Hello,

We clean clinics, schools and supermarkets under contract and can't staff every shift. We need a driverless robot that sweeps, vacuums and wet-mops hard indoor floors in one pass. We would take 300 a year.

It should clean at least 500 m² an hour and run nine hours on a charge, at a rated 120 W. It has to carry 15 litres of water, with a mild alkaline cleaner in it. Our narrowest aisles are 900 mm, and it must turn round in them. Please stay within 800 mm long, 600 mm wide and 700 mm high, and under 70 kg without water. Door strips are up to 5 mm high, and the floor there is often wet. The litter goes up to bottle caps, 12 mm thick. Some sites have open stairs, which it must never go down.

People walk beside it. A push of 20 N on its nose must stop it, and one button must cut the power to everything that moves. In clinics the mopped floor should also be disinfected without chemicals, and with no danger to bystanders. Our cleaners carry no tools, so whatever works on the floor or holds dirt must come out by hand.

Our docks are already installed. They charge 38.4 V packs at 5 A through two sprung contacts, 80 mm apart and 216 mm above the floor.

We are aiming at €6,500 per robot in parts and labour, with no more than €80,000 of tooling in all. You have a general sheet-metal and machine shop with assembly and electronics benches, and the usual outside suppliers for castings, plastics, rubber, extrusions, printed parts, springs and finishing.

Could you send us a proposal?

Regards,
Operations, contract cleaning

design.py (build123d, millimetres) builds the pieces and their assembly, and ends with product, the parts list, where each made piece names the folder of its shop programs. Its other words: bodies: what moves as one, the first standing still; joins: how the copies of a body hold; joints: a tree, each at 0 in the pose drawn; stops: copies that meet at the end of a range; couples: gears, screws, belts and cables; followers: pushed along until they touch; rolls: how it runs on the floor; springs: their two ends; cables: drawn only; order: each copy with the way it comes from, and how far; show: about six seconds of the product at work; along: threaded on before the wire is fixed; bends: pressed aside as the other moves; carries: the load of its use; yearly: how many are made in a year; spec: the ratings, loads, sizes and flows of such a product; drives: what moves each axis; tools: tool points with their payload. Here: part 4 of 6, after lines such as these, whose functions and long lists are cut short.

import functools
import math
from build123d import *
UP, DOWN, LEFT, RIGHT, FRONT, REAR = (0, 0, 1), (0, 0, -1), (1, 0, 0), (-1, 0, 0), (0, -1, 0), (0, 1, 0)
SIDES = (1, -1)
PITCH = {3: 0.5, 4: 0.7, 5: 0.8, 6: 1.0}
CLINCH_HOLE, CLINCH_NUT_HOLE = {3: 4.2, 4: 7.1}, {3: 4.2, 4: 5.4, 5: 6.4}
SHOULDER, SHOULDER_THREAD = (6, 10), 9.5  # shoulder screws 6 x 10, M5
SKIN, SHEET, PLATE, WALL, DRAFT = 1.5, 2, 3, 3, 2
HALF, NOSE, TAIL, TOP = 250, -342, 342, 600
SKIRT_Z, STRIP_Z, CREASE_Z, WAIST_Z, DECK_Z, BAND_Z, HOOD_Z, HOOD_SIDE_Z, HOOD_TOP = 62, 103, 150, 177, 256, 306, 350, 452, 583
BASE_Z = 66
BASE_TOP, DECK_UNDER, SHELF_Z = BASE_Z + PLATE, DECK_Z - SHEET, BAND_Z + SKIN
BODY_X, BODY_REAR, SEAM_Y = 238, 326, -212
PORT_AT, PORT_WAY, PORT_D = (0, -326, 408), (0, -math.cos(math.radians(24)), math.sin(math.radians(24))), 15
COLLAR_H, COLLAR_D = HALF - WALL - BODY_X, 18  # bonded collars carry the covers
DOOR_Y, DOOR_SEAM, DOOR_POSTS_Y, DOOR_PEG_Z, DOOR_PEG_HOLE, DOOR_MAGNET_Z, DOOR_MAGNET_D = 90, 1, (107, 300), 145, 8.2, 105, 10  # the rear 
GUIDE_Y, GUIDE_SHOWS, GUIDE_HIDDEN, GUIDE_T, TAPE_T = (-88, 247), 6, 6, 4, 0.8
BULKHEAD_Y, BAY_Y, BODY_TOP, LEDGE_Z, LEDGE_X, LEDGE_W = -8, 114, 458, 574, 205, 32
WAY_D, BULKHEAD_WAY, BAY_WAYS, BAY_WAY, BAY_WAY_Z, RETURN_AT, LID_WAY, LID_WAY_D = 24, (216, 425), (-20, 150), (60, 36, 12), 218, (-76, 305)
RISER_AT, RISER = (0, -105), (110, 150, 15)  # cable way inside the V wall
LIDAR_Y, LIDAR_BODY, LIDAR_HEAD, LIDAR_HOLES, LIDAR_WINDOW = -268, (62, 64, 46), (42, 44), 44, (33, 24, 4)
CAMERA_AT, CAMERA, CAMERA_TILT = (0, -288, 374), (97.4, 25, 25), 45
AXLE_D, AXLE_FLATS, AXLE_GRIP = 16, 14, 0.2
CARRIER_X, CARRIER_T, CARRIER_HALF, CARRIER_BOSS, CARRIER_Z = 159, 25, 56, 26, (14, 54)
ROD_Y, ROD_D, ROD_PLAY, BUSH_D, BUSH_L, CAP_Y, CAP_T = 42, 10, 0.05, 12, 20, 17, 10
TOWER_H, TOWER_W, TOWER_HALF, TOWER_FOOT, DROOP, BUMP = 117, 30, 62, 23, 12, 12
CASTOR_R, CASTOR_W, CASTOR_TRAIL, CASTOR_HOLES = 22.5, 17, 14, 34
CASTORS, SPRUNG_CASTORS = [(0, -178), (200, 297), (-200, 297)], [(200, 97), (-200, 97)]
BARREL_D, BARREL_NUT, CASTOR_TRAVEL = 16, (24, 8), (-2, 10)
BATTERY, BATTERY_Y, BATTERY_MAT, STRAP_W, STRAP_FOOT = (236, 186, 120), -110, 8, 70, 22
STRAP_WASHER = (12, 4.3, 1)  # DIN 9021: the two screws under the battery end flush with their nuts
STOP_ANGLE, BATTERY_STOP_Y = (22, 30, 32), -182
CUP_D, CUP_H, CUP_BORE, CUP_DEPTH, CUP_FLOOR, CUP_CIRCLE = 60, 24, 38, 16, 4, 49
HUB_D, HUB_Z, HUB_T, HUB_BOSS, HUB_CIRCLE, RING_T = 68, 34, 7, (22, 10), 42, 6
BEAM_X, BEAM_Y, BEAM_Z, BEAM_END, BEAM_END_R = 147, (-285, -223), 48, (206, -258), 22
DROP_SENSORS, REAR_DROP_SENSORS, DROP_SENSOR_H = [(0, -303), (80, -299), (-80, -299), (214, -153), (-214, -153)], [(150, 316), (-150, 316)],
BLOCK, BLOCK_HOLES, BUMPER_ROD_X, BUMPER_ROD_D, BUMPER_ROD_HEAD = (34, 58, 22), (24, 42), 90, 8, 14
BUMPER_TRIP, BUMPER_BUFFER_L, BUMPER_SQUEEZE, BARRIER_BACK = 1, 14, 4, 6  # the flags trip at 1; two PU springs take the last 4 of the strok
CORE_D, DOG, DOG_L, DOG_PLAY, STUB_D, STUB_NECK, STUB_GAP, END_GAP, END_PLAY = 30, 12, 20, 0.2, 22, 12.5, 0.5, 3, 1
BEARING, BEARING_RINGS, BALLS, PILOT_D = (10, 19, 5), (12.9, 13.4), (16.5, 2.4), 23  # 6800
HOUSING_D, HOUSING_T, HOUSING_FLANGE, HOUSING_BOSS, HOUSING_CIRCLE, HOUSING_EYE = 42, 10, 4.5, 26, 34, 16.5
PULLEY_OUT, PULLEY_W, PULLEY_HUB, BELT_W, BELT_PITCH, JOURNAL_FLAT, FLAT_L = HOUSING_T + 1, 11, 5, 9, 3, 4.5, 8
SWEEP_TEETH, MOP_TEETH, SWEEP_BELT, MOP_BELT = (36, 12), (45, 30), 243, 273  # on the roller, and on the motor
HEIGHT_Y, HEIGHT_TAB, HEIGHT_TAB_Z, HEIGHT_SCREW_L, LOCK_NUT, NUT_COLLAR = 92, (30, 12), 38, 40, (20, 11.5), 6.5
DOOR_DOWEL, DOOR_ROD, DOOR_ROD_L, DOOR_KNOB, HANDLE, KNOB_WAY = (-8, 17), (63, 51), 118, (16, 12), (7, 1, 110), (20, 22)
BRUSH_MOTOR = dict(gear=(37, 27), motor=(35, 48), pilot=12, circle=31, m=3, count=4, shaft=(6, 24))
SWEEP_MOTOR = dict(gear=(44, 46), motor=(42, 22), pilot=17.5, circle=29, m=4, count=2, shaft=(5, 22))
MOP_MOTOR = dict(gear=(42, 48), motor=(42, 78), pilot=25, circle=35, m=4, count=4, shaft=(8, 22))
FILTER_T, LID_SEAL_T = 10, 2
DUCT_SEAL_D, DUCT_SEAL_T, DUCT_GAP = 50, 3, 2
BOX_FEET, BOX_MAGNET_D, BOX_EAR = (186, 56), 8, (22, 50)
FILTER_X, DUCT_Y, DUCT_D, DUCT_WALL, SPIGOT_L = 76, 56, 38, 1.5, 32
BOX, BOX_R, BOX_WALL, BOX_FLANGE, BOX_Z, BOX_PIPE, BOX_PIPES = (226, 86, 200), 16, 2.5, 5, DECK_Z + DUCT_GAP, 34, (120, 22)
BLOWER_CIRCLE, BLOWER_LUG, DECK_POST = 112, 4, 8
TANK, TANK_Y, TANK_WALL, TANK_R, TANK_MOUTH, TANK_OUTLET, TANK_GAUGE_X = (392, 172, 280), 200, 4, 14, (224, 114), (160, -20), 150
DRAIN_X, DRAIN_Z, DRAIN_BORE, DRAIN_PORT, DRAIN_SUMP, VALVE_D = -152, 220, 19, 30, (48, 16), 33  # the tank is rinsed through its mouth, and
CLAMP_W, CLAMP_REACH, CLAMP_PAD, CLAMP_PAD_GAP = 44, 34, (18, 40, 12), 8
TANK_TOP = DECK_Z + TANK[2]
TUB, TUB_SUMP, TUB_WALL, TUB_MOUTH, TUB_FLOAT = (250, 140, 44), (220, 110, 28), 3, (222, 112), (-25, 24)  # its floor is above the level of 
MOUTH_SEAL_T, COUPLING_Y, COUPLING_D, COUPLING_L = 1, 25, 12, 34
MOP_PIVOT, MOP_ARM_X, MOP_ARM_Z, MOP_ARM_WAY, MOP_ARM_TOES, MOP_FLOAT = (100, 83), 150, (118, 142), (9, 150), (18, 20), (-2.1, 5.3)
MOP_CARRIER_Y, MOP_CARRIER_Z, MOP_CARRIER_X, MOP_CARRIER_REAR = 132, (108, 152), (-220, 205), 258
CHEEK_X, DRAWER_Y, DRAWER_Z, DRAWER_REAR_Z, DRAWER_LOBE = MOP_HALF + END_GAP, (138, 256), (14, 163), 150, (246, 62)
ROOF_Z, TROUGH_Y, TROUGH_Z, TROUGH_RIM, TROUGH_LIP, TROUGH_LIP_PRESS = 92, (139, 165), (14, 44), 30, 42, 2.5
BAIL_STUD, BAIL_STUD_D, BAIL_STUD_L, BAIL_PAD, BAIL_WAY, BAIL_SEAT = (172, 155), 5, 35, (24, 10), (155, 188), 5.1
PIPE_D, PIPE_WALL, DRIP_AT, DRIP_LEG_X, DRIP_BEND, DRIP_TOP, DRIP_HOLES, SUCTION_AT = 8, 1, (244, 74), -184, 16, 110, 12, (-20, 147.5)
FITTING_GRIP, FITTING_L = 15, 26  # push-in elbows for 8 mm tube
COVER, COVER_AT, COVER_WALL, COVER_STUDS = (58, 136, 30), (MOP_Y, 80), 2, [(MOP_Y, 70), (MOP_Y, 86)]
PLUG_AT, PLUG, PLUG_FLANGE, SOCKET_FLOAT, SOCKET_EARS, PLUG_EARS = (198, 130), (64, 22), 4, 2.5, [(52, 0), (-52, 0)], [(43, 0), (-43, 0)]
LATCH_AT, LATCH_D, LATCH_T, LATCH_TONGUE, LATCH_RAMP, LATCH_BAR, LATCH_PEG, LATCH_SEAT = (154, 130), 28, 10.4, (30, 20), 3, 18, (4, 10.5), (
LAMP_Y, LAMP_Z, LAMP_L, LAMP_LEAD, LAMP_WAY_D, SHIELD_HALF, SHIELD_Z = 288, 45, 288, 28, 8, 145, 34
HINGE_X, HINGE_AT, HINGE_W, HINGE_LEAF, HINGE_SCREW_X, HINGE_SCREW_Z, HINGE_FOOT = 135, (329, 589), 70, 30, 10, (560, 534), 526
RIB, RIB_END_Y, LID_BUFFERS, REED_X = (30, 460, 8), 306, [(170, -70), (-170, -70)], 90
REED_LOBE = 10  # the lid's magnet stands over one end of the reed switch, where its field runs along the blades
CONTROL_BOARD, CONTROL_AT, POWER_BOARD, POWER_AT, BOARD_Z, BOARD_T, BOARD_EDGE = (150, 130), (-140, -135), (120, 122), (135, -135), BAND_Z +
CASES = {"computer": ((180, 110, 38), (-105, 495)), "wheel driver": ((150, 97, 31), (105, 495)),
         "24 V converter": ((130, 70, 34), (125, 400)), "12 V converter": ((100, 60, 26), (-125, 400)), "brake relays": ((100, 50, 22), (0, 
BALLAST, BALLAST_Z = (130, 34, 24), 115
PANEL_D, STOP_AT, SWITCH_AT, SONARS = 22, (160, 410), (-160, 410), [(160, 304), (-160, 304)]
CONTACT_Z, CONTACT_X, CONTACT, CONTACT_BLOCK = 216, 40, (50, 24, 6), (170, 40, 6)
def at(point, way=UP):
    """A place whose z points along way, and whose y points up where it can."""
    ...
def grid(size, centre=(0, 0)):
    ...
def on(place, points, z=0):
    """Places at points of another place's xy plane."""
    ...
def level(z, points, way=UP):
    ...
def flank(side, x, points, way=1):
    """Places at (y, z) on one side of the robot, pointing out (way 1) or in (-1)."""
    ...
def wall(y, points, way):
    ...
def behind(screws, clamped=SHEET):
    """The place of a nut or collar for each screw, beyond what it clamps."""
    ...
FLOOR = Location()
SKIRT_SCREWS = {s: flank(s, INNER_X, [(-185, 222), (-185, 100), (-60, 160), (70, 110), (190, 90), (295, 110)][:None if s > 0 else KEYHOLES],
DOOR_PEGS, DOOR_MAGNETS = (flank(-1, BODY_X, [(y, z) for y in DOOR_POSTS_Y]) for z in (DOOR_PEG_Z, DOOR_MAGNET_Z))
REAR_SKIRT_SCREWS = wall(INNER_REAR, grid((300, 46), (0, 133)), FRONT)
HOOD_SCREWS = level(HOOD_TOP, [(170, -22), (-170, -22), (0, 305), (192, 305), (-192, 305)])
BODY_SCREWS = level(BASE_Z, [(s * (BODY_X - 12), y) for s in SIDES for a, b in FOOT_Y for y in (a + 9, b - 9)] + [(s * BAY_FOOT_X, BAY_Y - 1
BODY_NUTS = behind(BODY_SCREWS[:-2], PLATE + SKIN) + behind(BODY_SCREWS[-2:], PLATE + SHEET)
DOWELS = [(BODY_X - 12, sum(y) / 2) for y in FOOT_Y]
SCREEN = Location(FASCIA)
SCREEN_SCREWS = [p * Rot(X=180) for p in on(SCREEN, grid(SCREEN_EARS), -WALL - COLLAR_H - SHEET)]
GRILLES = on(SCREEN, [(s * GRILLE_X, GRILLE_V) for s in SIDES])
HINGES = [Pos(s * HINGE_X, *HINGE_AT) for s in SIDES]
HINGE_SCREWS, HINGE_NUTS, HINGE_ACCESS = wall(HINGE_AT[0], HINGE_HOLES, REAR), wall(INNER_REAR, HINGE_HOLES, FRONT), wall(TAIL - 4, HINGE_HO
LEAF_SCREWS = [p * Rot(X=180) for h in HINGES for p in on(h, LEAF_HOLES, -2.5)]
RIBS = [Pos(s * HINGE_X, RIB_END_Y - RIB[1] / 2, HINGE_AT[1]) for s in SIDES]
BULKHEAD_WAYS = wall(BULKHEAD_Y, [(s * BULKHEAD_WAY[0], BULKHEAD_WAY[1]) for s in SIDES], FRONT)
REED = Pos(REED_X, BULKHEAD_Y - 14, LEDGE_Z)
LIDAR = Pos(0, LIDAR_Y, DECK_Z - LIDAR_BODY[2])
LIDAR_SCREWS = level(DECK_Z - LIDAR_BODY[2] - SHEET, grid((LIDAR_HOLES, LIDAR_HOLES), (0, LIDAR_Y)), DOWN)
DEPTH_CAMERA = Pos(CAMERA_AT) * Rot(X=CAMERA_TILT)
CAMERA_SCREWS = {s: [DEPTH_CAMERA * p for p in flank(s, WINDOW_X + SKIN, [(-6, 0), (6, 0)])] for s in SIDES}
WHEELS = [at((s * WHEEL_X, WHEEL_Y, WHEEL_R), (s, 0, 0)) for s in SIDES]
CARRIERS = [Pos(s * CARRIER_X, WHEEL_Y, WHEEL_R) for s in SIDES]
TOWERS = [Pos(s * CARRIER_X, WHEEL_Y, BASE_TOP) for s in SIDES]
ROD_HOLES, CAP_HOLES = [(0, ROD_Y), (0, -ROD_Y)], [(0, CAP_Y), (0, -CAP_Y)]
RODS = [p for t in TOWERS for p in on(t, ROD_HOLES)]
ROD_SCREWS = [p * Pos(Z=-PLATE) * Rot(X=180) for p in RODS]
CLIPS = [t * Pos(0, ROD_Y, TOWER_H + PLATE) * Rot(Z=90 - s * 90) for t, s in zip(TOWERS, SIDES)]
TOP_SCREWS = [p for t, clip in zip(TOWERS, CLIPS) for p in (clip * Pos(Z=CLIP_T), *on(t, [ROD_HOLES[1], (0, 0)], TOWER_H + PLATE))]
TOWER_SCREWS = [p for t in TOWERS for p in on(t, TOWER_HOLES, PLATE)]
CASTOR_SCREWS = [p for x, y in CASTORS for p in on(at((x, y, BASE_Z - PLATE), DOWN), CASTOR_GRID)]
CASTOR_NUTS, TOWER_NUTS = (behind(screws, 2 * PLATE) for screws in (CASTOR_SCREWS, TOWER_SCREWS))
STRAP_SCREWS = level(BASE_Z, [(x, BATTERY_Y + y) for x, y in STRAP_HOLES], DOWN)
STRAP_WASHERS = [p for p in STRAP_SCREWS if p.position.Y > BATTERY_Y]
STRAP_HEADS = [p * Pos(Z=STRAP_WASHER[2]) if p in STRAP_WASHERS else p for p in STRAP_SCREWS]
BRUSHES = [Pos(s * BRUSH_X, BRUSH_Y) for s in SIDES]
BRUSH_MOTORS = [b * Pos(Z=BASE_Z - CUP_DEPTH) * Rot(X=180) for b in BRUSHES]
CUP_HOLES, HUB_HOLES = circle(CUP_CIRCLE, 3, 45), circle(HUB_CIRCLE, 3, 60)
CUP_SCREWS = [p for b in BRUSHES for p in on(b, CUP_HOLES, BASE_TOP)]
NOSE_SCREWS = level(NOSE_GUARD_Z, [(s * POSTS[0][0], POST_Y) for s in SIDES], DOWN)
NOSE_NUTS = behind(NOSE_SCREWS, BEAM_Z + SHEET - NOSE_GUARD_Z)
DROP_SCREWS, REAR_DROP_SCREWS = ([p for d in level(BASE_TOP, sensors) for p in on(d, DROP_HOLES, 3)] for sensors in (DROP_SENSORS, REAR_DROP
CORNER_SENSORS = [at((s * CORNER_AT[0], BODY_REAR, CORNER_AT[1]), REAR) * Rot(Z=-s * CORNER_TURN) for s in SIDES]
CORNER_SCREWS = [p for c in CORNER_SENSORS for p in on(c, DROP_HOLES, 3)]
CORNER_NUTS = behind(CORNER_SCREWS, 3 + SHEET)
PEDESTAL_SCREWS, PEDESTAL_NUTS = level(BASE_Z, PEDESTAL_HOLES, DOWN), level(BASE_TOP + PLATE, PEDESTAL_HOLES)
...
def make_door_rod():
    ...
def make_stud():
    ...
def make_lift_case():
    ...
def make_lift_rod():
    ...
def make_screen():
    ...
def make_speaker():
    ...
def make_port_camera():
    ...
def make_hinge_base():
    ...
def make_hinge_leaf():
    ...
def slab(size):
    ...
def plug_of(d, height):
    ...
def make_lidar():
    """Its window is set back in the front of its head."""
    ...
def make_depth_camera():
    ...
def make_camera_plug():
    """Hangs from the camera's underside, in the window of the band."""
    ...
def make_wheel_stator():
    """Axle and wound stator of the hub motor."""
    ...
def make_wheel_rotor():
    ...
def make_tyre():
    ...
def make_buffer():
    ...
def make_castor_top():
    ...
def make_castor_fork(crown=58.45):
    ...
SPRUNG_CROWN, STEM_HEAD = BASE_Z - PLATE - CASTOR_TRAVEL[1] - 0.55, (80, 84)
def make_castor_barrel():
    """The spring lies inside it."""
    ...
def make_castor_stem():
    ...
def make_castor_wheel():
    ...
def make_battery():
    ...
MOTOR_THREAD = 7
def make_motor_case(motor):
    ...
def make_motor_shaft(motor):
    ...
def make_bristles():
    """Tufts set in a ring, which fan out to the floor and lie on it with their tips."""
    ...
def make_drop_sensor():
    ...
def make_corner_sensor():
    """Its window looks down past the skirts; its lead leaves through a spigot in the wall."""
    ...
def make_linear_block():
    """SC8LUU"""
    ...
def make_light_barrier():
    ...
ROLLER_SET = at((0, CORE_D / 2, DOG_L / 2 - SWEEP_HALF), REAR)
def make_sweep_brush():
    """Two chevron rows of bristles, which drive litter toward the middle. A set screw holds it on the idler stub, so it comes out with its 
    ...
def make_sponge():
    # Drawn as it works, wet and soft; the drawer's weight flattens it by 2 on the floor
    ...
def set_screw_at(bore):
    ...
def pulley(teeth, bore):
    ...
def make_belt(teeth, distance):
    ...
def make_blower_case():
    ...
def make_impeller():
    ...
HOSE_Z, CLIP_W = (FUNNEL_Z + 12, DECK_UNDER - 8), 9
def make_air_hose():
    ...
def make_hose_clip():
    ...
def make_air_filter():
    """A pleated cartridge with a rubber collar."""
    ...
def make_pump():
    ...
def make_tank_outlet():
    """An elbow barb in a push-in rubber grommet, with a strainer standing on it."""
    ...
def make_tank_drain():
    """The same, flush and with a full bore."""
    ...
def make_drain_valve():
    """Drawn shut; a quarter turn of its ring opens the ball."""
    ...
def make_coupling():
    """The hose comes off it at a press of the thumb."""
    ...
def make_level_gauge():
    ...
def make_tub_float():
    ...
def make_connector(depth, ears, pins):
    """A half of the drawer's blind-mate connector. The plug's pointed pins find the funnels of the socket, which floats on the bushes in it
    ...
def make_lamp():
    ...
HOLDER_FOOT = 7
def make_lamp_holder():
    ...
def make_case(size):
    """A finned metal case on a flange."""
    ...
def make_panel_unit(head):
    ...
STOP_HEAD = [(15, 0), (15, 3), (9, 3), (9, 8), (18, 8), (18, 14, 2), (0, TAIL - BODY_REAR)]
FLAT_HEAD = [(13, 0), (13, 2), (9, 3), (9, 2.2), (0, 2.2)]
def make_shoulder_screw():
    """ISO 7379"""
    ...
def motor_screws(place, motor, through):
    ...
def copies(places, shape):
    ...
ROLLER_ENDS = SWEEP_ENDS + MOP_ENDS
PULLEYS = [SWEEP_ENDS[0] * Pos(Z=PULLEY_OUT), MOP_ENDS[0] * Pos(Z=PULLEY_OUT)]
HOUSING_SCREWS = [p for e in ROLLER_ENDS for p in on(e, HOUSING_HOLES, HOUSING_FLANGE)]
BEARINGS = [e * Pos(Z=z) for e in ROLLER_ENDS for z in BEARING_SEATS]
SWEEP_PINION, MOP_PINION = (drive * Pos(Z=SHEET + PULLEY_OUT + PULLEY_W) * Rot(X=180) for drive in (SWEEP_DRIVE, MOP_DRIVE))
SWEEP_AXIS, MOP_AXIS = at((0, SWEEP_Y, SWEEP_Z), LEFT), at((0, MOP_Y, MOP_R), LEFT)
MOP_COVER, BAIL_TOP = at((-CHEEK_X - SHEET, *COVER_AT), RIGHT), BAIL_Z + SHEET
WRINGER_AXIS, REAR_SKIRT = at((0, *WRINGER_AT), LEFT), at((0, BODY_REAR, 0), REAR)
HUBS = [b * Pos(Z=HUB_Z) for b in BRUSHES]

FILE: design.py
DUST_BOX, WATER_TANK, RECOVERY_TANK = Pos(0, DUCT_Y, BOX_Z), Pos(0, TANK_Y, DECK_Z), Pos(0, TANK_Y, TANK_TOP + MOUTH_SEAL_T)
BUMPER_ROD_L = sum(length for _, length in BUMPER_ROD)
LID_UNDER = TOP - WALL
COLLAR_SCREWS = [(SKIRT_SCREWS[1] + SKIRT_SCREWS[-1], SKIN), (REAR_SKIRT_SCREWS, SHEET), (YOKE_SCREWS[1] + YOKE_SCREWS[-1], PLATE), (SCREEN_SCREWS, SHEET)]
CONTACT_BLOCK_SCREWS = on(CONTACTS, CONTACT_BLOCK_HOLES, CONTACT_BLOCK[2])
FITTING_Z = DRIP_TOP - FITTING_GRIP

if __name__ == "__main__":
    assembly = Compound(children=[
        make_base_plate(),  # Base plate-1
        make_front_beam(),  # Front beam-1
        *copies([Pos(Z=(BEAM_Z + BASE_Z) / 2) * Rot(Y=90 - s * 90) for s in SIDES], make_beam_end()),  # Beam end
        *copies(LUGS + MOP_LUGS, make_pivot_lug()),  # Pivot lug
        *copies(level(BASE_Z, DOWELS) + [DOOR_PIN], make_dowel()),  # Dowel
        *copies(level(0, CASTORS), make_castor_top()),  # Castor top
        *copies(level(0, CASTORS), make_castor_fork()),  # Castor fork
        *copies([at((x, y + CASTOR_TRAIL, CASTOR_R), LEFT) for x, y in CASTORS], make_castor_wheel()),  # Castor wheel
        *copies(CASTOR_SCREWS, button_screw(5, 8)),  # Castor screw
        *copies(CASTOR_NUTS, clinch_nut(5)),  # Castor nut
        *copies(level(0, SPRUNG_CASTORS), make_castor_barrel()),  # Castor barrel
        *copies(level(0, SPRUNG_CASTORS), make_castor_stem()),  # Castor stem
        *copies(level(0, SPRUNG_CASTORS), make_castor_fork(SPRUNG_CROWN)),  # Stem castor fork
        *copies([at((x, y + CASTOR_TRAIL, CASTOR_R), LEFT) for x, y in SPRUNG_CASTORS], make_castor_wheel()),  # Stem castor wheel
        *copies(level(BASE_TOP, SPRUNG_CASTORS), lock_nut(BARREL_D, BARREL_NUT[1], BARREL_NUT[0])),  # Barrel nut

        *copies(RODS, make_guide_rod()),  # Guide rod
        *copies(ROD_SCREWS + TOP_SCREWS, button_screw(5, 12)),  # Rod screw
        *copies(CLIPS, make_cable_clip()),  # Cable clip
        *copies(RODS, make_droop_ring()),  # Droop ring
        *copies(CARRIERS, make_wheel_carrier()),  # Wheel carrier
        *copies([p for c in CARRIERS for k in (0, 1) for p in on(c, ROD_HOLES, CARRIER_Z[0] + k * BUSH_L)], ring(BUSH_D + 0.06, ROD_D, BUSH_L)),  # Carrier bush
        *copies([p for c in CARRIERS for p in on(c, ROD_HOLES, CARRIER_Z[1])], make_wheel_spring()),  # Wheel spring
        *copies(TOWERS, make_tower()),  # Tower
        *copies([t * Pos(Z=TOWER_H) for t in TOWERS], make_buffer()),  # Bump buffer
        *copies(TOWER_SCREWS, button_screw(5, 8)),  # Tower screw
        *copies(TOWER_NUTS, clinch_nut(5)),  # Tower nut
        *copies(WHEELS, make_wheel_stator()),  # Hub motor stator
        *copies(WHEELS, make_wheel_rotor()),  # Hub motor rotor
        *copies(WHEELS, make_tyre()),  # Tyre
        *copies([c * Pos(Z=-AXLE_FLATS / 2 - CAP_T) for c in CARRIERS], make_axle_cap()),  # Axle cap
        *copies([p * Rot(X=180) for c in CARRIERS for p in on(c, CAP_HOLES, -AXLE_FLATS / 2 - CAP_T)], cap_screw(6, 20)),  # Axle screw

        *copies([b * Pos(Z=BASE_Z) for b in BRUSHES], make_brush_cup()),  # Brush cup
        *copies(CUP_SCREWS, button_screw(4, 12)),  # Cup screw
        *copies(BRUSH_MOTORS, make_motor_case(BRUSH_MOTOR)),  # Brush gearmotor
        *copies(BRUSH_MOTORS, make_motor_shaft(BRUSH_MOTOR)),  # Brush motor shaft
        *copies([p for m in BRUSH_MOTORS for p in motor_screws(m, BRUSH_MOTOR, CUP_FLOOR)], cap_screw(3, 8)),  # Brush motor screw
        *copies(HUBS, make_brush_hub()),  # Brush hub
        *copies([h * at((HUB_BORE / 2 + 7.5, 0, HUB_SET_Z), LEFT) for h in HUBS], set_screw(4, 8)),  # Hub set screw
        *copies(BRUSHES, make_bristles()),  # Side brush
        *copies([p * Rot(X=180) for h in HUBS for p in on(h, HUB_HOLES, -RING_T)], thumb_screw(3, 12, 5)),  # Side brush screw

        make_nose_guard(),  # Nose guard-1
        *copies(NOSE_SCREWS, button_screw(3, 30)),  # Nose screw
        *copies(NOSE_NUTS, clinch_nut(3)),  # Nose nut
        *copies(level(BASE_TOP, DROP_SENSORS + REAR_DROP_SENSORS), make_drop_sensor()),  # Drop sensor
        *copies(DROP_SCREWS + REAR_DROP_SCREWS, button_screw(3, 6)),  # Sensor screw
        *copies(CORNER_SENSORS, make_corner_sensor()),  # Corner sensor
        *copies(CORNER_SCREWS, button_screw(3, 8)),  # Corner screw
        *copies(CORNER_NUTS, clinch_nut(3)),  # Corner nut

        make_pedestal(),  # Pedestal-1
        *copies(PEDESTAL_SCREWS + STRAP_HEADS, button_screw(4, 8)),  # Foot screw
        *copies(PEDESTAL_NUTS + behind(STRAP_SCREWS, PLATE + SHEET), clinch_nut(4)),  # Foot nut
        *copies(BLOCKS, make_linear_block()),  # Linear bush block
        *copies([p for b in BLOCKS for p in on(b, grid(BLOCK_HOLES), BLOCK[2])], cap_screw(3, 25)),  # Block screw
        *copies(BARRIERS, make_light_barrier()),  # Light barrier
        *copies([b * Pos(*BARRIER_HOLE, 3) for b in BARRIERS], button_screw(3, 6)),  # Barrier screw
        make_bumper(),  # Bumper-1
        make_bumper_strip(),  # Bumper strip-1
        make_bumper_yoke(),  # Bumper yoke-1
        *copies(BUMPER_RODS, make_bumper_rod()),  # Bumper rod
        *copies(BUMPER_RODS, make_bumper_spring()),  # Bumper spring
        *copies([p * Pos(Z=BUMPER_ROD[0][1]) for p in BUMPER_RODS], ring(BUMPER_ROD_HEAD, BUMPER_ROD_D - 0.2, BUMPER_BUFFER_L)),  # Bumper buffer
        *copies([p * Pos(Z=BUMPER_ROD_L) for p in BUMPER_RODS], ring(12, 4.3, 1)),  # Stop washer
        *copies(behind(BUMPER_RODS, PLATE) + [p * Pos(Z=BUMPER_ROD_L + 1) for p in BUMPER_RODS], button_screw(4, 8)),  # Bumper rod screw

        *copies([Pos(s * 85, BATTERY_Y, BASE_TOP) for s in SIDES], make_battery_mat()),  # Battery mat
        *copies([Pos(s * (BATTERY[0] / 2 + 0.5), BATTERY_STOP_Y, BASE_TOP) * Rot(Z=90 - s * 90) for s in SIDES], make_stop_angle()),  # Battery stop
        Pos(0, BATTERY_Y, BASE_TOP + BATTERY_Z) * make_battery(),  # Battery-1
        Pos(0, BATTERY_Y, BASE_TOP) * make_battery_strap(),  # Battery strap-1
        *copies(STRAP_WASHERS, ring(*STRAP_WASHER)),  # Strap washer

        make_sweep_hood(),  # Sweep hood-1
        make_funnel_back(),  # Funnel back-1
        make_funnel(),  # Funnel-1
        *copies(FUNNEL_SCREWS, button_screw(3, 8)),  # Funnel screw
        *copies(FUNNEL_NUTS, clinch_nut(3)),  # Funnel nut
        make_lip_bar(),  # Lip bar-1
        make_drive_plate(),  # Drive plate-1
        make_idler_plate(),  # Idler plate-1
        *copies(PIVOT_SCREWS + MOP_PIVOT_SCREWS + BAIL_SCREWS, make_shoulder_screw()),  # Pivot screw
        at((0, HEIGHT_Y, HEIGHT_TAB_Z), DOWN) * thumb_screw(5, HEIGHT_SCREW_L),  # Height screw-1
        at((0, HEIGHT_Y, BASE_Z), DOWN) * make_knurled_nut(),  # Lock nut-1
        HEIGHT_NUT * clinch_nut(5),  # Height nut-1
        make_sweep_door(),  # Sweep door-1
        HANDLE_SEAT * make_door_handle(),  # Door handle-1
        HANDLE_SEAT * Pos(Z=HANDLE[2]) * make_door_rod(),  # Door knob-1
        make_mop_door(),  # Mop door-1
        *copies(DOOR_SCREWS, thumb_screw(4, 8, 6)),  # Door screw
        *copies(DOOR_NUTS, clinch_nut(4)),  # Door nut
        *copies(ROLLER_ENDS[0::2], make_drive_stub()),  # Drive stub
        *copies(ROLLER_ENDS[1::2], make_idler_stub()),  # Idler stub
        SWEEP_AXIS * make_sweep_brush(),  # Roller brush-1
        SWEEP_AXIS * ROLLER_SET * Pos(Z=8 + (DOG - DOG_PLAY - CORE_D) / 2) * set_screw(4, 8),  # Roller set screw-1
        MOP_AXIS * make_sponge(),  # Sponge-1
        *copies(ROLLER_ENDS, make_bearing_housing()),  # Bearing housing
        *copies(BEARINGS, make_outer_ring()),  # Bearing outer ring
        *copies(BEARINGS, make_inner_ring()),  # Bearing inner ring
        *copies([e * Pos(Z=SPACER_Z) for e in ROLLER_ENDS], ring(BEARING_RINGS[0], BEARING[0] + 0.1, BEARING_SEATS[1] - SPACER_Z)),  # Bearing spacer
        *copies(HOUSING_SCREWS, button_screw(3, 8)),  # Housing screw
        *copies(behind(HOUSING_SCREWS, HOUSING_FLANGE + SHEET), clinch_nut(3)),  # Housing nut
        PULLEYS[0] * pulley(SWEEP_TEETH[0], BEARING[0]),  # Sweep pulley-1
        PULLEYS[1] * pulley(MOP_TEETH[0], BEARING[0]),  # Mop pulley-1
        SWEEP_PINION * pulley(SWEEP_TEETH[1], SWEEP_MOTOR["shaft"][0]),  # Sweep motor pulley-1
        MOP_PINION * pulley(MOP_TEETH[1], MOP_MOTOR["shaft"][0]),  # Mop motor pulley-1
        *copies([p * set_screw_at(d) for p, d in zip(PULLEYS + [SWEEP_PINION, MOP_PINION], (BEARING[0], BEARING[0], SWEEP_MOTOR["shaft"][0], MOP_MOTOR["shaft"][0]))], set_screw(3, 6)),  # Pulley set screw
        PULLEYS[0] * Pos(Z=PULLEY_W / 2) * make_belt(SWEEP_TEETH, SWEEP_C),  # Sweep belt-1
        PULLEYS[1] * Pos(Z=PULLEY_W / 2) * make_belt(MOP_TEETH, MOP_C),  # Mop belt-1
        SWEEP_DRIVE * make_motor_case(SWEEP_MOTOR),  # Sweep motor-1
        SWEEP_DRIVE * make_motor_shaft(SWEEP_MOTOR),  # Sweep motor shaft-1
        MOP_DRIVE * make_motor_case(MOP_MOTOR),  # Mop gearmotor-1
        MOP_DRIVE * make_motor_shaft(MOP_MOTOR),  # Mop motor shaft-1
        *copies(motor_screws(SWEEP_DRIVE, SWEEP_MOTOR, SHEET + 0.8), button_screw(4, 8)),  # Sweep motor screw
        *copies(motor_screws(SWEEP_DRIVE, SWEEP_MOTOR, SHEET), ring(9, 4.3, 0.8)),  # Sweep motor washer
        *copies(motor_screws(MOP_DRIVE, MOP_MOTOR, SHEET), button_screw(4, 6)),  # Mop motor screw
        LIP * make_sweep_lip(),  # Sweep lip-1
        KEEPER * make_lip_keeper(),  # Lip keeper-1
        *copies(on(KEEPER, KEEPER_HOLES, SHEET), thumb_screw(3, 8, 5)),  # Lip screw
        GUARD * make_roller_guard(),  # Roller guard-1
        *copies(GUARD_SCREWS, button_screw(4, 8)),  # Guard screw
        *copies(GUARD_NUTS, clinch_nut(4)),  # Guard nut
        Pos(0, DUCT_Y, HOSE_Z[0]) * make_air_hose(),  # Air hose-1
        Pos(0, DUCT_Y, HOSE_Z[1] - 7 - CLIP_W) * Rot(Z=180) * make_hose_clip(),  # Hose clip-1

        make_left_wall(),  # Left wall-1
        make_right_wall(),  # Right wall-1
        make_heel_plate(),  # Heel plate-1
        make_castor_plate(),  # Castor plate-1
        make_deck(),  # Deck-1
        Pos(0, DUCT_Y, DECK_UNDER - SPIGOT_L) * make_spigot(),  # Spigot-1
        make_vee_wall(),  # Vee wall-1
        make_shelf(),  # Shelf-1
        make_band(),  # Band-1
        make_camera_bay(),  # Camera bay-1
        make_lidar_bracket(),  # Lidar bracket-1
        make_bulkhead(),  # Bulkhead-1
        make_rear_wall(),  # Rear wall-1
        make_bay_wall(),  # Bay wall-1
        *copies([Pos(X=s * HINGE_X) for s in SIDES], make_hinge_post()),  # Hinge post
        *copies(TANK_STOPS, make_stop_angle()),  # Tank stop
        *copies(BODY_SCREWS, button_screw(4, 8)),  # Body screw

        *copies(BODY_NUTS, clinch_nut(4)),  # Body nut
        *copies(PUMP_POSTS + BLOWER_POSTS, ring(CLINCH_HOLE[4], 4, DECK_POST)),  # Deck standoff
        *copies(BULKHEAD_WAYS + [Pos(*RETURN_AT, DECK_Z)], make_grommet(WAY_D)),  # Grommet
        Pos(*LID_WAY, LEDGE_Z) * make_grommet(LID_WAY_D),  # Lid cable grommet-1
        Pos(*RISER_AT, DECK_UNDER) * make_edging(RISER, SHEET),  # Deck edging-1
        Pos(*RISER_AT, BAND_Z) * make_edging(RISER, SKIN),  # Shelf edging-1
        *copies(wall(BAY_Y, [(x, BAY_WAY_Z) for x in BAY_WAYS], REAR), make_edging(BAY_WAY, SHEET)),  # Bay edging
        *copies([p * Pos(Z=-WALL - 8) for p in HOOD_SCREWS], ring(CLINCH_HOLE[4], 4, 8)),  # Hood standoff
        *copies(BOARD_POSTS, ring(CLINCH_HOLE[3], 3, BOARD_Z - BAND_Z)),  # Board standoff
        at((BODY_X, 0, 0), LEFT) * make_left_skirt(),  # Left skirt-1
        at((-BODY_X, 0, 0), RIGHT) * make_right_skirt(),  # Right skirt-1
        at((-BODY_X, 0, 0), RIGHT) * make_service_door(),  # Service door-1
        REAR_SKIRT * make_rear_skirt(),  # Rear skirt-1
        *copies([p for screws, sheet in COLLAR_SCREWS for p in behind(screws, sheet)] + DOOR_PEGS, collar()),  # Collar
        *copies([p for screws, _ in COLLAR_SCREWS for p in screws], button_screw(4, 8)),  # Collar screw
        *copies(behind(DOOR_PEGS, 0), button_screw(4, 6)),  # Peg screw
        *copies(DOOR_MAGNETS, plug_of(DOOR_MAGNET_D, COLLAR_H)),  # Door magnet
        *copies([Pos(X=BODY_X), Pos(X=-BODY_X - TAPE_T)], make_guide_tape()),  # Guide tape
        *copies([Pos(X=BODY_X + TAPE_T), Pos(X=-BODY_X - TAPE_T - GUIDE_T)], make_light_guide()),  # Light guide
        *copies([Pos(s * (BODY_X + TAPE_T + GUIDE_T / 2), 150, HOOD_SIDE_Z + GUIDE_HIDDEN) for s in SIDES], slab((GUIDE_T, 180, 2))),  # LED strip
        *copies([Pos(X=BODY_X), Pos(X=-BODY_X - SHEET)], make_side_marker()),  # Side marker

        LIDAR * make_lidar(),  # Lidar-1
        *copies(LIDAR_SCREWS, button_screw(3, 6)),  # Lidar screw
        DEPTH_CAMERA * make_depth_camera(),  # Depth camera-1
        Pos(-36, *CAMERA_AT[1:]) * make_camera_plug(),  # Camera plug-1
        *copies(CAMERA_SCREWS[1] + CAMERA_SCREWS[-1], button_screw(3, 6)),  # Camera screw
        BLOWER * make_blower_case(),  # Blower-1
        BLOWER * make_impeller(),  # Impeller-1
        *copies(on(BLOWER, BLOWER_HOLES, BLOWER_SEAT + BLOWER_LUG), button_screw(4, 10)),  # Blower screw
        *copies(PUMPS, make_pump()),  # Pump
        *copies(PUMP_SCREWS, button_screw(4, 10)),  # Pump screw
        PANEL_UNITS[0] * make_panel_unit(STOP_HEAD),  # Emergency stop button-1
        PANEL_UNITS[1] * make_panel_unit(FLAT_HEAD),  # Main switch-1
        *copies(PANEL_UNITS[2:], make_panel_unit(FLAT_HEAD)),  # Ultrasonic sensor
        *copies(behind(PANEL_UNITS), lock_nut(PANEL_D, 4)),  # Panel nut
        VALVE * make_drain_valve(),  # Drain valve-1
        behind([VALVE])[0] * lock_nut(VALVE_D, 5),  # Valve nut-1
        CONTACTS * make_contact_block(),  # Contact block-1
        *copies(CONTACT_PLATES, make_charging_contact()),  # Charging contact
        *copies(CONTACT_SCREWS, button_screw(4, 12)),  # Contact screw
        *copies(CONTACT_BLOCK_SCREWS, button_screw(4, 10)),  # Contact block screw
        *copies(behind(CONTACT_BLOCK_SCREWS, CONTACT_BLOCK[2] + SHEET), clinch_nut(4)),  # Contact block nut
        Pos(*CONTROL_AT, BOARD_Z) * make_control_board(),  # Control board-1
        Pos(*POWER_AT, BOARD_Z) * make_power_board(),  # Power board-1
        *copies([p * Pos(Z=BOARD_Z - BAND_Z + BOARD_T) for p in BOARD_POSTS], button_screw(3, 6)),  # Board screw
        CASE_PLACES["computer"] * make_case(CASES["computer"][0]),  # Navigation computer-1
        CASE_PLACES["wheel driver"] * make_case(CASES["wheel driver"][0]),  # Wheel driver-1
        CASE_PLACES["24 V converter"] * make_case(CASES["24 V converter"][0]),  # Motor converter-1
        CASE_PLACES["12 V converter"] * make_case(CASES["12 V converter"][0]),  # Logic converter-1
        CASE_PLACES["brake relays"] * make_case(CASES["brake relays"][0]),  # Brake relays-1
        *copies(CASE_SCREWS, button_screw(4, 6)),  # Case screw
        *copies(CASE_NUTS, clinch_nut(4)),  # Case nut
        REED * slab((28, 12, 5)),  # Lid switch-1

        WATER_TANK * make_water_tank(),  # Water tank-1
        WATER_TANK * TANK_PORTS[0] * make_tank_outlet(),  # Tank outlet-1
        WATER_TANK * TANK_DRAIN * make_tank_drain(),  # Tank drain-1
        WATER_TANK * Pos(Z=TANK[2] - TANK_WALL) * make_edging((*TANK_MOUTH, TANK_R + 2), TANK_WALL),  # Mouth seal-1
        WATER_TANK * TANK_PORTS[1] * make_level_gauge(),  # Level switch-1
        *copies(CLAMPS, make_tank_clamp()),  # Tank clamp
        *copies([c * Pos(1 - CLAMP_REACH + CLAMP_PAD[0] / 2, 0, TANK[2] + CLAMP_PAD_GAP - CLAMP_PAD[2]) for c in CLAMPS], make_clamp_pad()),  # Clamp pad
        *copies(CLAMP_SCREWS, button_screw(4, 6)),  # Clamp screw
        *copies(CLAMP_NUTS, clinch_nut(4)),  # Clamp nut
        RECOVERY_TANK * make_recovery_tank(),  # Recovery tank-1
        RECOVERY_TANK * TUB_INLET * make_coupling(),  # Inlet coupling-1
        RECOVERY_TANK * behind([TUB_INLET], TUB_WALL)[0] * lock_nut(COUPLING_D, 4),  # Inlet nut-1
        RECOVERY_TANK * TUB_GAUGE * make_tub_float(),  # Filter float switch-1
        RECOVERY_TANK * Pos(Z=TUB_WALL + FILTER_T - TUB_SUMP[2]) * make_filter_felt(),  # Filter felt-1
        *copies([RECOVERY_TANK * Pos(Z=TUB_WALL + k * FILTER_T - TUB_SUMP[2]) for k in (0, 2)], make_filter_foam()),  # Filter foam
        *copies([Pos(FILTER_X, DUCT_Y, DECK_Z), Pos(0, DUCT_Y, DECK_Z), Pos(FILTER_X, DUCT_Y, DECK_UNDER - DUCT_SEAL_T)], make_duct_seal()),  # Duct seal
        DUST_BOX * make_dust_box(),  # Dust box-1
        *copies(on(DUST_BOX, grid(BOX_FEET), -DUCT_GAP), plug_of(BOX_MAGNET_D, DUCT_GAP)),  # Box magnet
        DUST_BOX * Pos(FILTER_X, 0, BOX_WALL) * make_air_filter(),  # Air filter-1
        DUST_BOX * Pos(Z=BOX[2] + BOX_SEAL - LID_SEAL_T) * make_dust_lid_seal(),  # Dust lid seal-1
        DUST_BOX * Pos(Z=BOX[2] + BOX_SEAL) * make_dust_lid(),  # Dust lid-1

        make_hood(),  # Hood-1
        at(PORT_AT, PORT_WAY) * make_port_camera(),  # Port camera-1
        *copies(HOOD_SCREWS, ring(12, 4.3, 1)),  # Hood washer
        *copies([p * Pos(Z=1) for p in HOOD_SCREWS], button_screw(4, 10)),  # Hood screw
        *copies(HINGES, make_hinge_base()),  # Hinge base
        *copies(HINGES, make_hinge_leaf()),  # Hinge leaf
        *copies(HINGE_SCREWS, button_screw(4, 8)),  # Hinge screw
        *copies(HINGE_NUTS, clinch_nut(4)),  # Hinge nut
        *copies(LEAF_SCREWS, button_screw(4, 10)),  # Leaf screw
        make_lid(),  # Lid-1
        *copies(RIBS, make_lid_rib()),  # Lid rib
        *copies(level(HOOD_TOP, LID_BUFFERS), plug_of(14, LID_UNDER - HOOD_TOP)),  # Lid buffer
        Pos(REED_X - REED_LOBE, REED.position.Y, LID_UNDER - 8) * plug_of(10, 8),  # Lid magnet-1
        SCREEN * make_screen(),  # Touch screen-1
        *copies([g * Pos(Z=-WALL) for g in GRILLES], make_speaker()),  # Speaker

        make_mop_carrier(),  # Mop carrier-1
        Pos(X=MOP_ARM_X) * make_mop_arm(),  # Mop arm-1
        Pos(X=-MOP_ARM_X) * make_lift_arm(),  # Lift arm-1
        LIFT * make_lift_case(),  # Lift actuator-1
        LIFT * make_lift_rod(),  # Lift rod-1
        *copies(LIFT_SCREWS, button_screw(4, 8)),  # Lift screw
        *copies(LIFT_NUTS, clinch_nut(4)),  # Lift nut
        SOCKET * make_connector(MOP_CARRIER_X[1] - CHEEK_X - SHEET, SOCKET_EARS, False),  # Drawer socket-1
        DRAWER_PLUG * make_connector(SHEET, PLUG_EARS, True),  # Drawer plug-1
        *copies(SOCKET_SCREWS, button_screw(4, 10)),  # Socket screw
        *copies(PLUG_SCREWS, button_screw(4, 8)),  # Connector screw
        *copies(CONNECTOR_NUTS, clinch_nut(4)),  # Connector nut
        *copies(RAILS, make_rail()),  # Rail
        *copies(RAIL_SCREWS, button_screw(4, 12)),  # Rail screw
        make_left_cheek(),  # Left cheek-1
        make_right_cheek(),  # Right cheek-1
        make_mop_roof(),  # Mop roof-1
        make_trough(),  # Trough-1
        make_trough_lip(),  # Trough lip-1
        Pos(CHEEK_X, *DRIP_AT) * make_drip_bar(),  # Drip bar-1
        Pos(*SUCTION_AT, SUCTION_Z) * make_suction_pipe(),  # Suction pipe-1
        Pos(DRIP_LEG_X, DRIP_AT[0], FITTING_Z) * make_fitting(),  # Check valve-1
        Pos(*SUCTION_AT, FITTING_Z) * make_fitting(bowl=22),  # Strainer-1
        WRINGER_AXIS * make_wringer_axle(),  # Wringer axle-1
        WRINGER_AXIS * Pos(Z=-WRINGER_L / 2) * make_wringer(),  # Wringer-1
        make_wringer_bail(),  # Wringer bail-1
        *copies([p * Rot(Z=30) for p in BAIL_NUTS], make_nylon_nut()),  # Bail nut
        *copies(level(ROOF_Z - SKIN, BAIL_STUDS), make_stud()),  # Bail stud
        *copies(level(BAIL_TOP, BAIL_STUDS), make_wringer_spring()),  # Wringer spring
        *copies(level(BAIL_TOP + WRINGER_SPRING[4] - NUT_COLLAR, BAIL_STUDS), make_knurled_nut()),  # Wringer nut
        *copies(flank(-1, CHEEK_X, COVER_STUDS), ring(CLINCH_HOLE[4], 4, COVER[2] + SHEET - COVER_WALL)),  # Cover standoff
        MOP_COVER * make_mop_cover(),  # Mop cover-1
        *copies(on(MOP_COVER, COVER_HOLES, COVER[2]), button_screw(4, 10)),  # Cover screw
        PULL_SEAT * make_pull(),  # Drawer pull-1
        behind([PULL_SEAT])[0] * clinch_nut(4),  # Pull nut-1
        behind([LATCH])[0] * clinch_nut(5),  # Latch nut-1
        LATCH * ring(*LATCH_SEAT),  # Latch seat-1
        LATCH * make_latch(),  # Latch-1
        LATCH * Pos(Z=LATCH_T + 0.05) * ring(12, 6.4, 0.5),  # Latch washer-1
        LATCH * Pos(Z=LATCH_SEAT[2]) * make_shoulder_screw(),  # Latch screw-1

        make_lamp_shield(),  # Lamp shield-1
        make_lamp_curtain(),  # Lamp curtain-1
        *copies(HOLDERS, make_lamp_holder()),  # Lamp holder
        *copies(behind(HOLDER_NUTS, PLATE + SHEET + HOLDER_FOOT), button_screw(4, 16)),  # Lamp holder screw
        *copies(HOLDER_NUTS, clinch_nut(4)),  # Lamp holder nut
        *copies(LAMP_WAYS, make_grommet(LAMP_WAY_D, PLATE + SHEET)),  # Lamp lead grommet
        at((0, LAMP_Y, LAMP_Z), LEFT) * make_lamp(),  # UVC lamp-1
        BALLAST_SEAT * make_case(BALLAST),  # Lamp ballast-1
        *copies(BALLAST_SCREWS, button_screw(4, 6)),  # Ballast screw
        *copies(BALLAST_NUTS, clinch_nut(4)),  # Ballast nut
    ])


# ---------------------------------------------------------------- product

WHITE, DARK, BLACK, STEEL, ZINC = "#f2f4f4 plastic", "#2b2d2f paint", "black plastic", "stainless steel", "zinc steel"
MILD, STRONG, STAINLESS, ALUMINIUM, ACETAL = "mild steel S235", "structural steel S355", "stainless steel 304", "aluminium 6061-T6", "acetal (POM)"
IN_ACETAL = ("Cup screw", "Rail screw")


def made(material, finish, *names, **more):
    return {name: {"folder": name.lower().replace(" ", "_"), "material": material, "finish": finish, **more} for name in names}


def standard(size, *names):
    """Screws are A2 stainless, and locked by a nylon patch, but for the two kinds that the acetal grips."""
    if not size.startswith("ISO"):
        return {name: {"bought": size} for name in names}
    return {name: {"bought": size + " with nylon patch" * (name not in IN_ACETAL), "finish": STEEL, "material": STAINLESS} for name in names}


def hardened(size, *names):
    """Clinch parts of hardened stainless steel, the kind that is made for stainless sheet."""
    return {name: {"bought": size, "finish": STEEL, "material": "stainless steel 420"} for name in names}


def unit(name, finish, material, grams, *threads, **more):
    return {"bought": name, "finish": finish, "material": material, "grams": grams, **({"threads": list(threads)} if threads else {}), **more}


def thread(place, d, depth, male=False, pitch=None):
    return {"male": male, "d": d, "pitch": pitch or PITCH[d], "from": list(place.position), "to": list((place * Pos(Z=-depth)).position)}


def motor_threads(motor):
    return [thread(p, motor["m"], MOTOR_THREAD) for p in on(FLOOR, motor_holes(motor))]


def n(piece, *numbers):
    """The copies of a piece: n("Pin") is Pin-1, n("Pin", 2, 5) is Pin-2 to Pin-5."""
    first, last = (numbers[0], numbers[-1]) if numbers else (1, 1)
    return [f"{piece}-{k}" for k in range(first, last + 1)]


def each(k, *pieces):
    return [f"{piece}-{k}" for piece in pieces]


def join(kind, these, *those):
    """Each of these copies to each of those."""
    return [[a, b, kind] for a in these for b in those]


def paired(kind, these, those):
    return [[a, b, kind] for a, b in zip(these, those)]


def put(these, way=None, travel=60, **more):
    return {"put": these, **({"from": list(way), "travel": travel} if way else {}), **more}


def group(name, *steps):
    return {"group": name, "steps": list(steps)}


def way_of(place, sign=1):
    return tuple(round(sign * v, 4) for v in (place * Pos(Z=1)).position - place.position)


def hinge(name, on_body, point, axis, moves=None, **more):
    return {"name": name, "type": "hinge", "on": on_body, "moves": moves or name, "at": list(point), "axis": list(axis), **more}


def slide(name, point, axis, travel, on_body="frame", **more):
    return {"name": name, "type": "slide", "on": on_body, "moves": name, "at": list(point), "axis": list(axis), "range": list(travel), **more}


HUB_MOTOR = "5.5 inch brushless hub motor 36 V 150 W, 5 N m, with 1400 line encoder, bearings and PU tyre"
CASTOR = "swivel plate castor, PU wheel 45, 66 high, 40 kg"
STEM_CASTOR = "spring-loaded swivel castor in a threaded barrel M16 x 1.5, PU wheel 45, 12 of travel, 25 N at 66 high"
LIFT_UNIT = "mini linear actuator 24 V 5 W, 100 N, 8 mm/s, self-locking, with position sensor, current limit and RS485 driver"
BRUSH_GEARMOTOR = "DC gear motor 37 mm 24 V 10 W 30:1, 150 rpm, 0.5 N m, with Hall encoder and suppression capacitors"
SWEEP_DC_MOTOR = "DC motor 775 24 V 30 W, 3000 rpm, 0.1 N m, with Hall encoder and suppression capacitors"
MOP_GEARMOTOR = "DC planetary gear motor 42 mm 24 V 30 W 33:1, 150 rpm, 1.5 N m, with Hall encoder and suppression capacitors"
BLOWER_UNIT = "brushless blower motor 24 V 35 W with impeller and scroll, 2.5 kPa, with driver and Hall encoder, and rubber bushes in its lugs"
TORQUE_HINGE = "torque hinge 7 N m, with stop at 100 degrees"
BALL_BEARING = "stainless sealed ball bearing S6800-2RS C3, 10 x 19 x 5"
DEPTH_UNIT = "3D camera, USB 5 V 2 W, with plug"
PANEL_THREAD = thread(FLOOR, PANEL_D, 14, True, 1)
SHOULDER_SCREW = unit("shoulder screw ISO 7379 6 x 10, M5, with thread lock", STEEL, STAINLESS, 6, thread(FLOOR, 5, SHOULDER_THREAD, True))
SIDE_NAMES = {1: "left", 2: "right"}
CASTOR_NAMES, SPRUNG_NAMES = ["front castor", "left rear castor", "right rear castor"], ["left castor", "right castor"]
MOP_FRAME = each(1, "Left cheek", "Right cheek", "Mop roof", "Trough", "Drip bar", "Suction pipe")

PIECES = {
    **made("ABS", WHITE, "Hood", "Lid", "Bumper", "Bumper strip", "Left skirt", "Right skirt", "Service door", "Rear skirt"),
    **made("ABS", "#2b2d2f plastic", "Mop cover", "Dust box", "Dust lid"),
    **made("acrylic", "#4fc3f7 plastic", "Light guide"),
    **made("acrylic", "white plastic", "Side marker"),
    **made(MILD, DARK, "Left wall", "Right wall", "Deck", "Vee wall", "Shelf", "Band", "Camera bay", "Lidar bracket", "Bulkhead", "Rear wall", "Bay wall",
           "Base plate", "Front beam", "Beam end", "Pivot lug", "Spigot", "Hinge post", "Roller guard", "Heel plate", "Castor plate",
           "Sweep hood", "Funnel back", "Lip bar", "Drive plate", "Idler plate"),
    **made(MILD, DARK, "Battery stop", "Tank stop", folder="stop_angle"),
    **made(STRONG, ZINC, "Axle cap", "Bumper yoke"),
    **made(MILD, ZINC, "Tower", "Battery strap", "Pedestal", "Tank clamp", "Lip keeper"),
    **made(STAINLESS, STEEL, "Left cheek", "Right cheek", "Mop roof", "Trough", "Drip bar", "Suction pipe", "Wringer axle", "Wringer bail", "Mop carrier", "Mop arm", "Lift arm",
           "Sweep door", "Door handle", "Mop door", "Drive stub", "Idler stub", "Guide rod", "Wheel spring", "Bumper spring", "Wringer spring"),
    **made("case-hardening steel 16MnCr5", "chrome", "Bumper rod"),
    **made(ALUMINIUM, "aluminium", "Lid rib"),
    **made(ALUMINIUM, "black anodised aluminium", "Wheel carrier", "Bearing housing"),
    **made("aluminium 5052-H32", "aluminium", "Lamp shield"),
    **made(ACETAL, BLACK, "Brush cup", "Brush hub", "Rail", "Wringer"),
    **made("phenolic laminate", BLACK, "Contact block"),
    **made("PA12", BLACK, "Nose guard", "Latch", "Funnel"),
    **made("HDPE", "#dfe6e8 plastic", "Water tank"),
    **made("HDPE", "#55606a plastic", "Recovery tank"),
    **made("felt", "white felt", "Filter felt"),
    **made("foam", "dark grey foam", "Filter foam", "Duct seal", "Dust lid seal", "Guide tape", "Battery mat", "Clamp pad"),
    **made("rubber EPDM", "black rubber", "Sweep lip", "Lamp curtain", "Droop ring"),
    **made("copper", "nickel", "Charging contact"),
    **made("FR4", "green", "Control board", "Power board"),
    **standard("ISO7380 M3x6", "Sensor screw", "Barrier screw", "Lidar screw", "Camera screw", "Board screw"),
    **standard("ISO7380 M3x8", "Housing screw", "Funnel screw", "Corner screw"),
    **standard("ISO7380 M3x30", "Nose screw"),
    **standard("ISO7380 M4x6", "Mop motor screw", "Case screw", "Clamp screw", "Ballast screw", "Peg screw"),
    **standard("ISO7380 M4x8", "Bumper rod screw", "Body screw", "Collar screw", "Foot screw", "Connector screw", "Hinge screw", "Guard screw", "Lift screw", "Sweep motor screw"),
    **standard("ISO7380 M4x10", "Hood screw", "Leaf screw", "Pump screw", "Cover screw", "Blower screw", "Contact block screw", "Socket screw"),
    **standard("ISO7380 M4x12", "Rail screw", "Cup screw", "Contact screw"),
    **standard("ISO7380 M4x16", "Lamp holder screw"),
    **standard("ISO7380 M5x8", "Tower screw", "Castor screw"),
    **standard("ISO7380 M5x12", "Rod screw"),
    **standard("ISO4762 M3x8", "Brush motor screw"),
    **standard("ISO4762 M3x25", "Block screw"),
    **standard("ISO4762 M6x20", "Axle screw"),
    **standard("ISO4026 M3x6", "Pulley set screw"),
    **standard("ISO4026 M4x8", "Hub set screw", "Roller set screw"),
    **standard("CLINCH M3", "Nose nut", "Funnel nut", "Corner nut"),
    **standard("CLINCH M4", "Body nut", "Foot nut", "Guard nut", "Clamp nut", "Case nut", "Hinge nut", "Contact block nut", "Ballast nut", "Lamp holder nut", "Lift nut"),
    **standard("CLINCH M5", "Castor nut", "Tower nut", "Height nut"),
    **hardened("CLINCH M3", "Housing nut"),
    **hardened("CLINCH M4", "Connector nut", "Door nut", "Pull nut"),
    **hardened("CLINCH M5", "Latch nut"),
    "Bail nut": {"bought": "ISO7040 M5", "finish": STEEL, "material": STAINLESS},
    **standard("DIN466 M5", "Lock nut"),
    "Wringer nut": {"bought": "DIN466 M5", "finish": STEEL, "material": STAINLESS},
    **hardened(f"STUD M{BAIL_STUD_D}x{BAIL_STUD_L}", "Bail stud"),
    "Barrel nut": {"bought": "ISO4035 M16x1.5"},
    **standard("STANDOFF M3x8", "Board standoff"),
    **standard("STANDOFF M4x8", "Hood standoff", "Deck standoff"),
    **hardened("STANDOFF M4x30", "Cover standoff"),
    **standard("MAGNET 10x8", "Lid magnet"),
    **standard("MAGNET 10x9", "Door magnet"),
    **standard("MAGNET 8x2", "Box magnet"),
    "Dowel": {"bought": "ISO2338 4x8"},
    "Sweep motor washer": {"bought": "ISO7089 M4", "finish": STEEL, "material": STAINLESS},
    "Latch seat": {"bought": "ISO7089 M5", "finish": STEEL, "material": STAINLESS},
    "Bearing outer ring": unit(BALL_BEARING, STEEL, "stainless steel 420", 3.5),
    "Bearing inner ring": unit(BALL_BEARING, STEEL, "stainless steel 420", 1.8),
    "Bearing spacer": unit("precision spacer ring 10 x 13 x 2", STEEL, STAINLESS, 0.8),
    "Door screw": unit("knurled thumb screw DIN 464 M4 x 8", STEEL, STAINLESS, 8, thread(FLOOR, 4, 8, True)),
    "Lip screw": unit("knurled thumb screw DIN 464 M3 x 8", STEEL, STAINLESS, 4, thread(FLOOR, 3, 8, True)),
    "Side brush screw": unit("knurled thumb screw DIN 464 M3 x 12", STEEL, STAINLESS, 4, thread(FLOOR, 3, 12, True)),
    "Door knob": unit(f"knurled knob 16 on a threaded rod M4 x {DOOR_ROD_L}", STEEL, STAINLESS, 28, thread(Pos(Z=20 - DOOR_ROD_L), 4, 20, True)),
    "Height screw": unit("knurled thumb screw DIN 653 M5 x 40", STEEL, STAINLESS, 15, thread(FLOOR, 5, HEIGHT_SCREW_L, True)),
    "Pivot screw": SHOULDER_SCREW,
    "Hose clip": unit("worm-drive hose clip 32 to 50, 9 wide", STEEL, STAINLESS, 18),
    "Drawer pull": unit("pull knob 22 x 30 with stud M4 x 5 and thread lock", BLACK, "PA6", 8, thread(FLOOR, 4, 5, True)),
    "Grommet": unit("rubber grommet for a 24 hole in 2 sheet", "black rubber", "rubber", 2),
    "Lid cable grommet": unit("rubber grommet for a 16 hole in 2 sheet", "black rubber", "rubber", 1),
    "Lamp lead grommet": unit("silicone grommet for an 8 hole in 5 sheet", "white rubber", "silicone", 0.4),

    "Inlet coupling": unit("thumb-latch quick coupling, panel mount M12, with its insert for 8 tube", "white plastic", ACETAL, 10, thread(FLOOR, COUPLING_D, 11, True, 1)),
    "Inlet nut": unit("panel nut M12 x 1", "white plastic", ACETAL, 1, thread(Pos(Z=4), COUPLING_D, 4, pitch=1)),
    "Mouth seal": unit("EPDM edge seal for a 4 wall, cut to length", "black rubber", "rubber EPDM", 9),
    "Trough lip": unit("clip-on EPDM wiper profile for 1.5 sheet, cut to length", "black rubber", "rubber EPDM", 25),
    "Bumper buffer": unit("PU rubber spring 14 x 14, bore 8, 90 Shore A", "black rubber", "rubber", 2),
    "Deck edging": unit("self-adhesive rubber edge strip for 2 sheet, cut to length", "black rubber", "rubber", 7),
    "Shelf edging": unit("self-adhesive rubber edge strip for 1.5 sheet, cut to length", "black rubber", "rubber", 7),
    "Bay edging": unit("self-adhesive rubber edge strip for 2 sheet, cut to length", "black rubber", "rubber", 3),
    "Cable clip": unit("rubber-lined P-clip 6, with an M5 eye", ZINC, "steel", 4),
    "Check valve": unit("push-in elbow check valve for 8 tube, opens at 0.15 bar", BLACK, "PP", 8),
    "Strainer": unit("push-in elbow strainer for 8 tube, 0.3 mesh in a bowl that screws off", BLACK, "PP", 18),
    "Drain valve": unit("panel-mount ball valve DN 20, M33, with hose barb 22 and an outlet for a 3/4 inch hose", BLACK, "PP", 70, thread(FLOOR, VALVE_D, 14, True, 1.5)),
    "Valve nut": unit("panel nut M33 x 1.5", BLACK, "PA6", 3, thread(Pos(Z=5), VALVE_D, 5, pitch=1.5)),
    "Hood washer": unit("wide washer DIN 9021 M4", STEEL, STAINLESS, 0.8),
    "Latch washer": unit("wave spring washer 6.4 x 12, 60 N at 0.6 high", STEEL, "stainless spring steel 301", 0.3),
    "Stop washer": unit("wide washer DIN 9021 M4", STEEL, STAINLESS, 0.8),
    "Strap washer": unit("wide washer DIN 9021 M4", STEEL, STAINLESS, 0.8),
    "Collar": unit("bonding collar M4 x 9, base 18, for elastic adhesive", STEEL, STAINLESS, 5, thread(at((0, 0, 0), DOWN), 4, COLLAR_H - 1.2)),
    "Castor top": unit(CASTOR, ZINC, "steel", 65),
    "Castor fork": unit(CASTOR, ZINC, "steel", 60),
    "Castor wheel": unit(CASTOR, "#3a3a3c rubber", "PU", 35),
    "Castor barrel": unit(STEM_CASTOR, ZINC, "steel", 50, thread(Pos(Z=106), BARREL_D, 106 - BASE_Z, True, 1.5)),
    "Castor stem": unit(STEM_CASTOR, ZINC, "steel", 18),
    "Stem castor fork": unit(STEM_CASTOR, ZINC, "steel", 55),
    "Stem castor wheel": unit(STEM_CASTOR, "#3a3a3c rubber", "PU", 35),
    "Lift actuator": unit(LIFT_UNIT, "#3b3f44 paint", "aluminium", 110),
    "Lift rod": unit(LIFT_UNIT, STEEL, STAINLESS, 20),
    "Carrier bush": unit("steel-backed PTFE plain bush 10 x 12 x 20", "steel", "steel", 5),
    "Bump buffer": unit("rubber buffer 20 x 50, M5 inside", "black rubber", "rubber", 26, thread(FLOOR, 5, 11)),
    "Hub motor stator": unit(HUB_MOTOR, "steel", "steel", 1400),
    "Hub motor rotor": unit(HUB_MOTOR, "#d0d2d4 paint", "aluminium", 800),
    "Tyre": unit(HUB_MOTOR, "#262626 rubber", "PU", 210),
    "Brush gearmotor": unit(BRUSH_GEARMOTOR, "steel", "steel", 220, *motor_threads(BRUSH_MOTOR)),
    "Brush motor shaft": unit(BRUSH_GEARMOTOR, "steel", "steel", 8),
    "Side brush": unit("side brush 168, nylon tufts in a PP ring", "#2a2a2a plastic", "PA6", 45),
    "Drop sensor": unit("infrared drop sensor 5 V 20 mA, with a contact that is closed over the floor", BLACK, "ABS", 6),
    "Corner sensor": unit("infrared drop sensor 5 V 20 mA, range 300, tilted 12 degrees in its case, with a contact that is closed over the floor", BLACK, "ABS", 8),
    "Linear bush block": unit("linear ball bush block SC8LUU", "aluminium", "aluminium", 100),
    "Light barrier": unit("slotted light barrier 5 V 20 mA", BLACK, "PC", 3),
    "Battery": unit("LiFePO4 battery 38.4 V 25 Ah with BMS, charge gauge on RS485, protection and thermistor", "#27508f plastic", "ABS", 9000),
    "Roller brush": unit("roller brush 60 x 210, nylon on a PP core with hexagon sockets of 12 and an M4 insert", "#33373b plastic", "PA6", 130, thread(ROLLER_SET, 4, (CORE_D - DOG) / 2)),
    "Sponge": unit("PVA sponge roller 80 x 386, on an aluminium core with hexagon sockets of 12", "#7c8a96 foam", "foam", 480),
    "Sweep pulley": unit("timing pulley HTD 3M, 36 teeth, bore 10", "black anodised aluminium", "aluminium", 30, thread(set_screw_at(BEARING[0]), 3, 5.5)),
    "Mop pulley": unit("timing pulley HTD 3M, 45 teeth, bore 10", "black anodised aluminium", "aluminium", 45, thread(set_screw_at(BEARING[0]), 3, 5.5)),
    "Sweep motor pulley": unit("timing pulley HTD 3M, 12 teeth, bore 5", "aluminium", "aluminium", 6, thread(set_screw_at(SWEEP_MOTOR["shaft"][0]), 3, 5.5)),
    "Mop motor pulley": unit("timing pulley HTD 3M, 30 teeth, bore 8", "aluminium", "aluminium", 20, thread(set_screw_at(MOP_MOTOR["shaft"][0]), 3, 5.5)),
    "Sweep belt": unit(f"toothed belt HTD 3M {SWEEP_BELT} x {BELT_W}", "black rubber", "rubber", 6),
    "Mop belt": unit(f"toothed belt HTD 3M {MOP_BELT} x {BELT_W}", "black rubber", "rubber", 7),
    "Sweep motor": unit(SWEEP_DC_MOTOR, "steel", "steel", 340, *motor_threads(SWEEP_MOTOR)),
    "Sweep motor shaft": unit(SWEEP_DC_MOTOR, "steel", "steel", 7),
    "Mop gearmotor": unit(MOP_GEARMOTOR, "steel", "steel", 720, *motor_threads(MOP_MOTOR)),
    "Mop motor shaft": unit(MOP_GEARMOTOR, "steel", "steel", 16),
    "Air hose": unit("suction hose 38 with cuffs", "#4a4a4a rubber", "rubber", 60),
    "LED strip": unit("blue LED strip 24 V 1.5 W", "white plastic", "FR4", 4),
    "Lidar": unit("2D lidar scanner 25 m, 12 V 2.5 W", "#141414 plastic", "PC", 180, *[thread(p, 3, 6) for p in level(0, grid((LIDAR_HOLES, LIDAR_HOLES)), DOWN)]),
    "Depth camera": unit(DEPTH_UNIT, BLACK, "aluminium", 75, *[thread(p, 3, 6) for s in SIDES for p in flank(s, CAMERA[0] / 2, [(-6, 0), (6, 0)])]),
    "Camera plug": unit(DEPTH_UNIT, "#55585a plastic", "PVC", 5),
    "Port camera": unit("barrel camera 15, USB 5 V 1 W", BLACK, "ABS", 8),
    "Blower": unit(BLOWER_UNIT, BLACK, "PA6-GF30", 330),
    "Impeller": unit(BLOWER_UNIT, BLACK, "PA6-GF30", 35),
    "Pump": unit("diaphragm pump 24 V 6 W, 1 l/min, with suppression capacitors", BLACK, "PP", 240),
    "Drawer socket": unit("blind-mate socket, 8 poles 5 A and two self-closing water couplings, on float bushes, 2 each way", BLACK, "PA6", 60),
    "Drawer plug": unit("blind-mate plug, 8 poles 5 A and two self-closing water couplings", BLACK, "PA6", 50),
    "Emergency stop button": unit("emergency stop button 22, latching, low profile, two break contacts 60 V 3 A", "#c81e1e plastic", "PA6", 40, PANEL_THREAD),
    "Main switch": unit("latching power switch 22, 48 V 20 A", STEEL, STAINLESS, 35, PANEL_THREAD),
    "Ultrasonic sensor": unit("ultrasonic sensor 22, RS485, 5 V 15 mA", BLACK, "ABS", 18, PANEL_THREAD),
    "Panel nut": unit("panel nut M22 x 1", BLACK, "PA6", 2, thread(Pos(Z=4), PANEL_D, 4, pitch=1)),
    "Navigation computer": unit("fanless navigation computer with IMU and Wi-Fi, 12 V 18 W", "#3b3f44 paint", "aluminium", 620),
    "Wheel driver": unit("dual hub servo driver 24 to 48 V, 2 x 15 A, RS485", "#3b3f44 paint", "aluminium", 430),
    "Motor converter": unit("DC-DC converter 30 to 60 V in, 24 V 10 A out", "aluminium", "aluminium", 420),
    "Logic converter": unit("DC-DC converter 30 to 60 V in, 12 V 5 A out", "aluminium", "aluminium", 190),
    "Brake relays": unit("relay module 36 V, six changeover contacts 20 A, wired to short both motors' windings at rest", "#3b3f44 paint", "aluminium", 160),
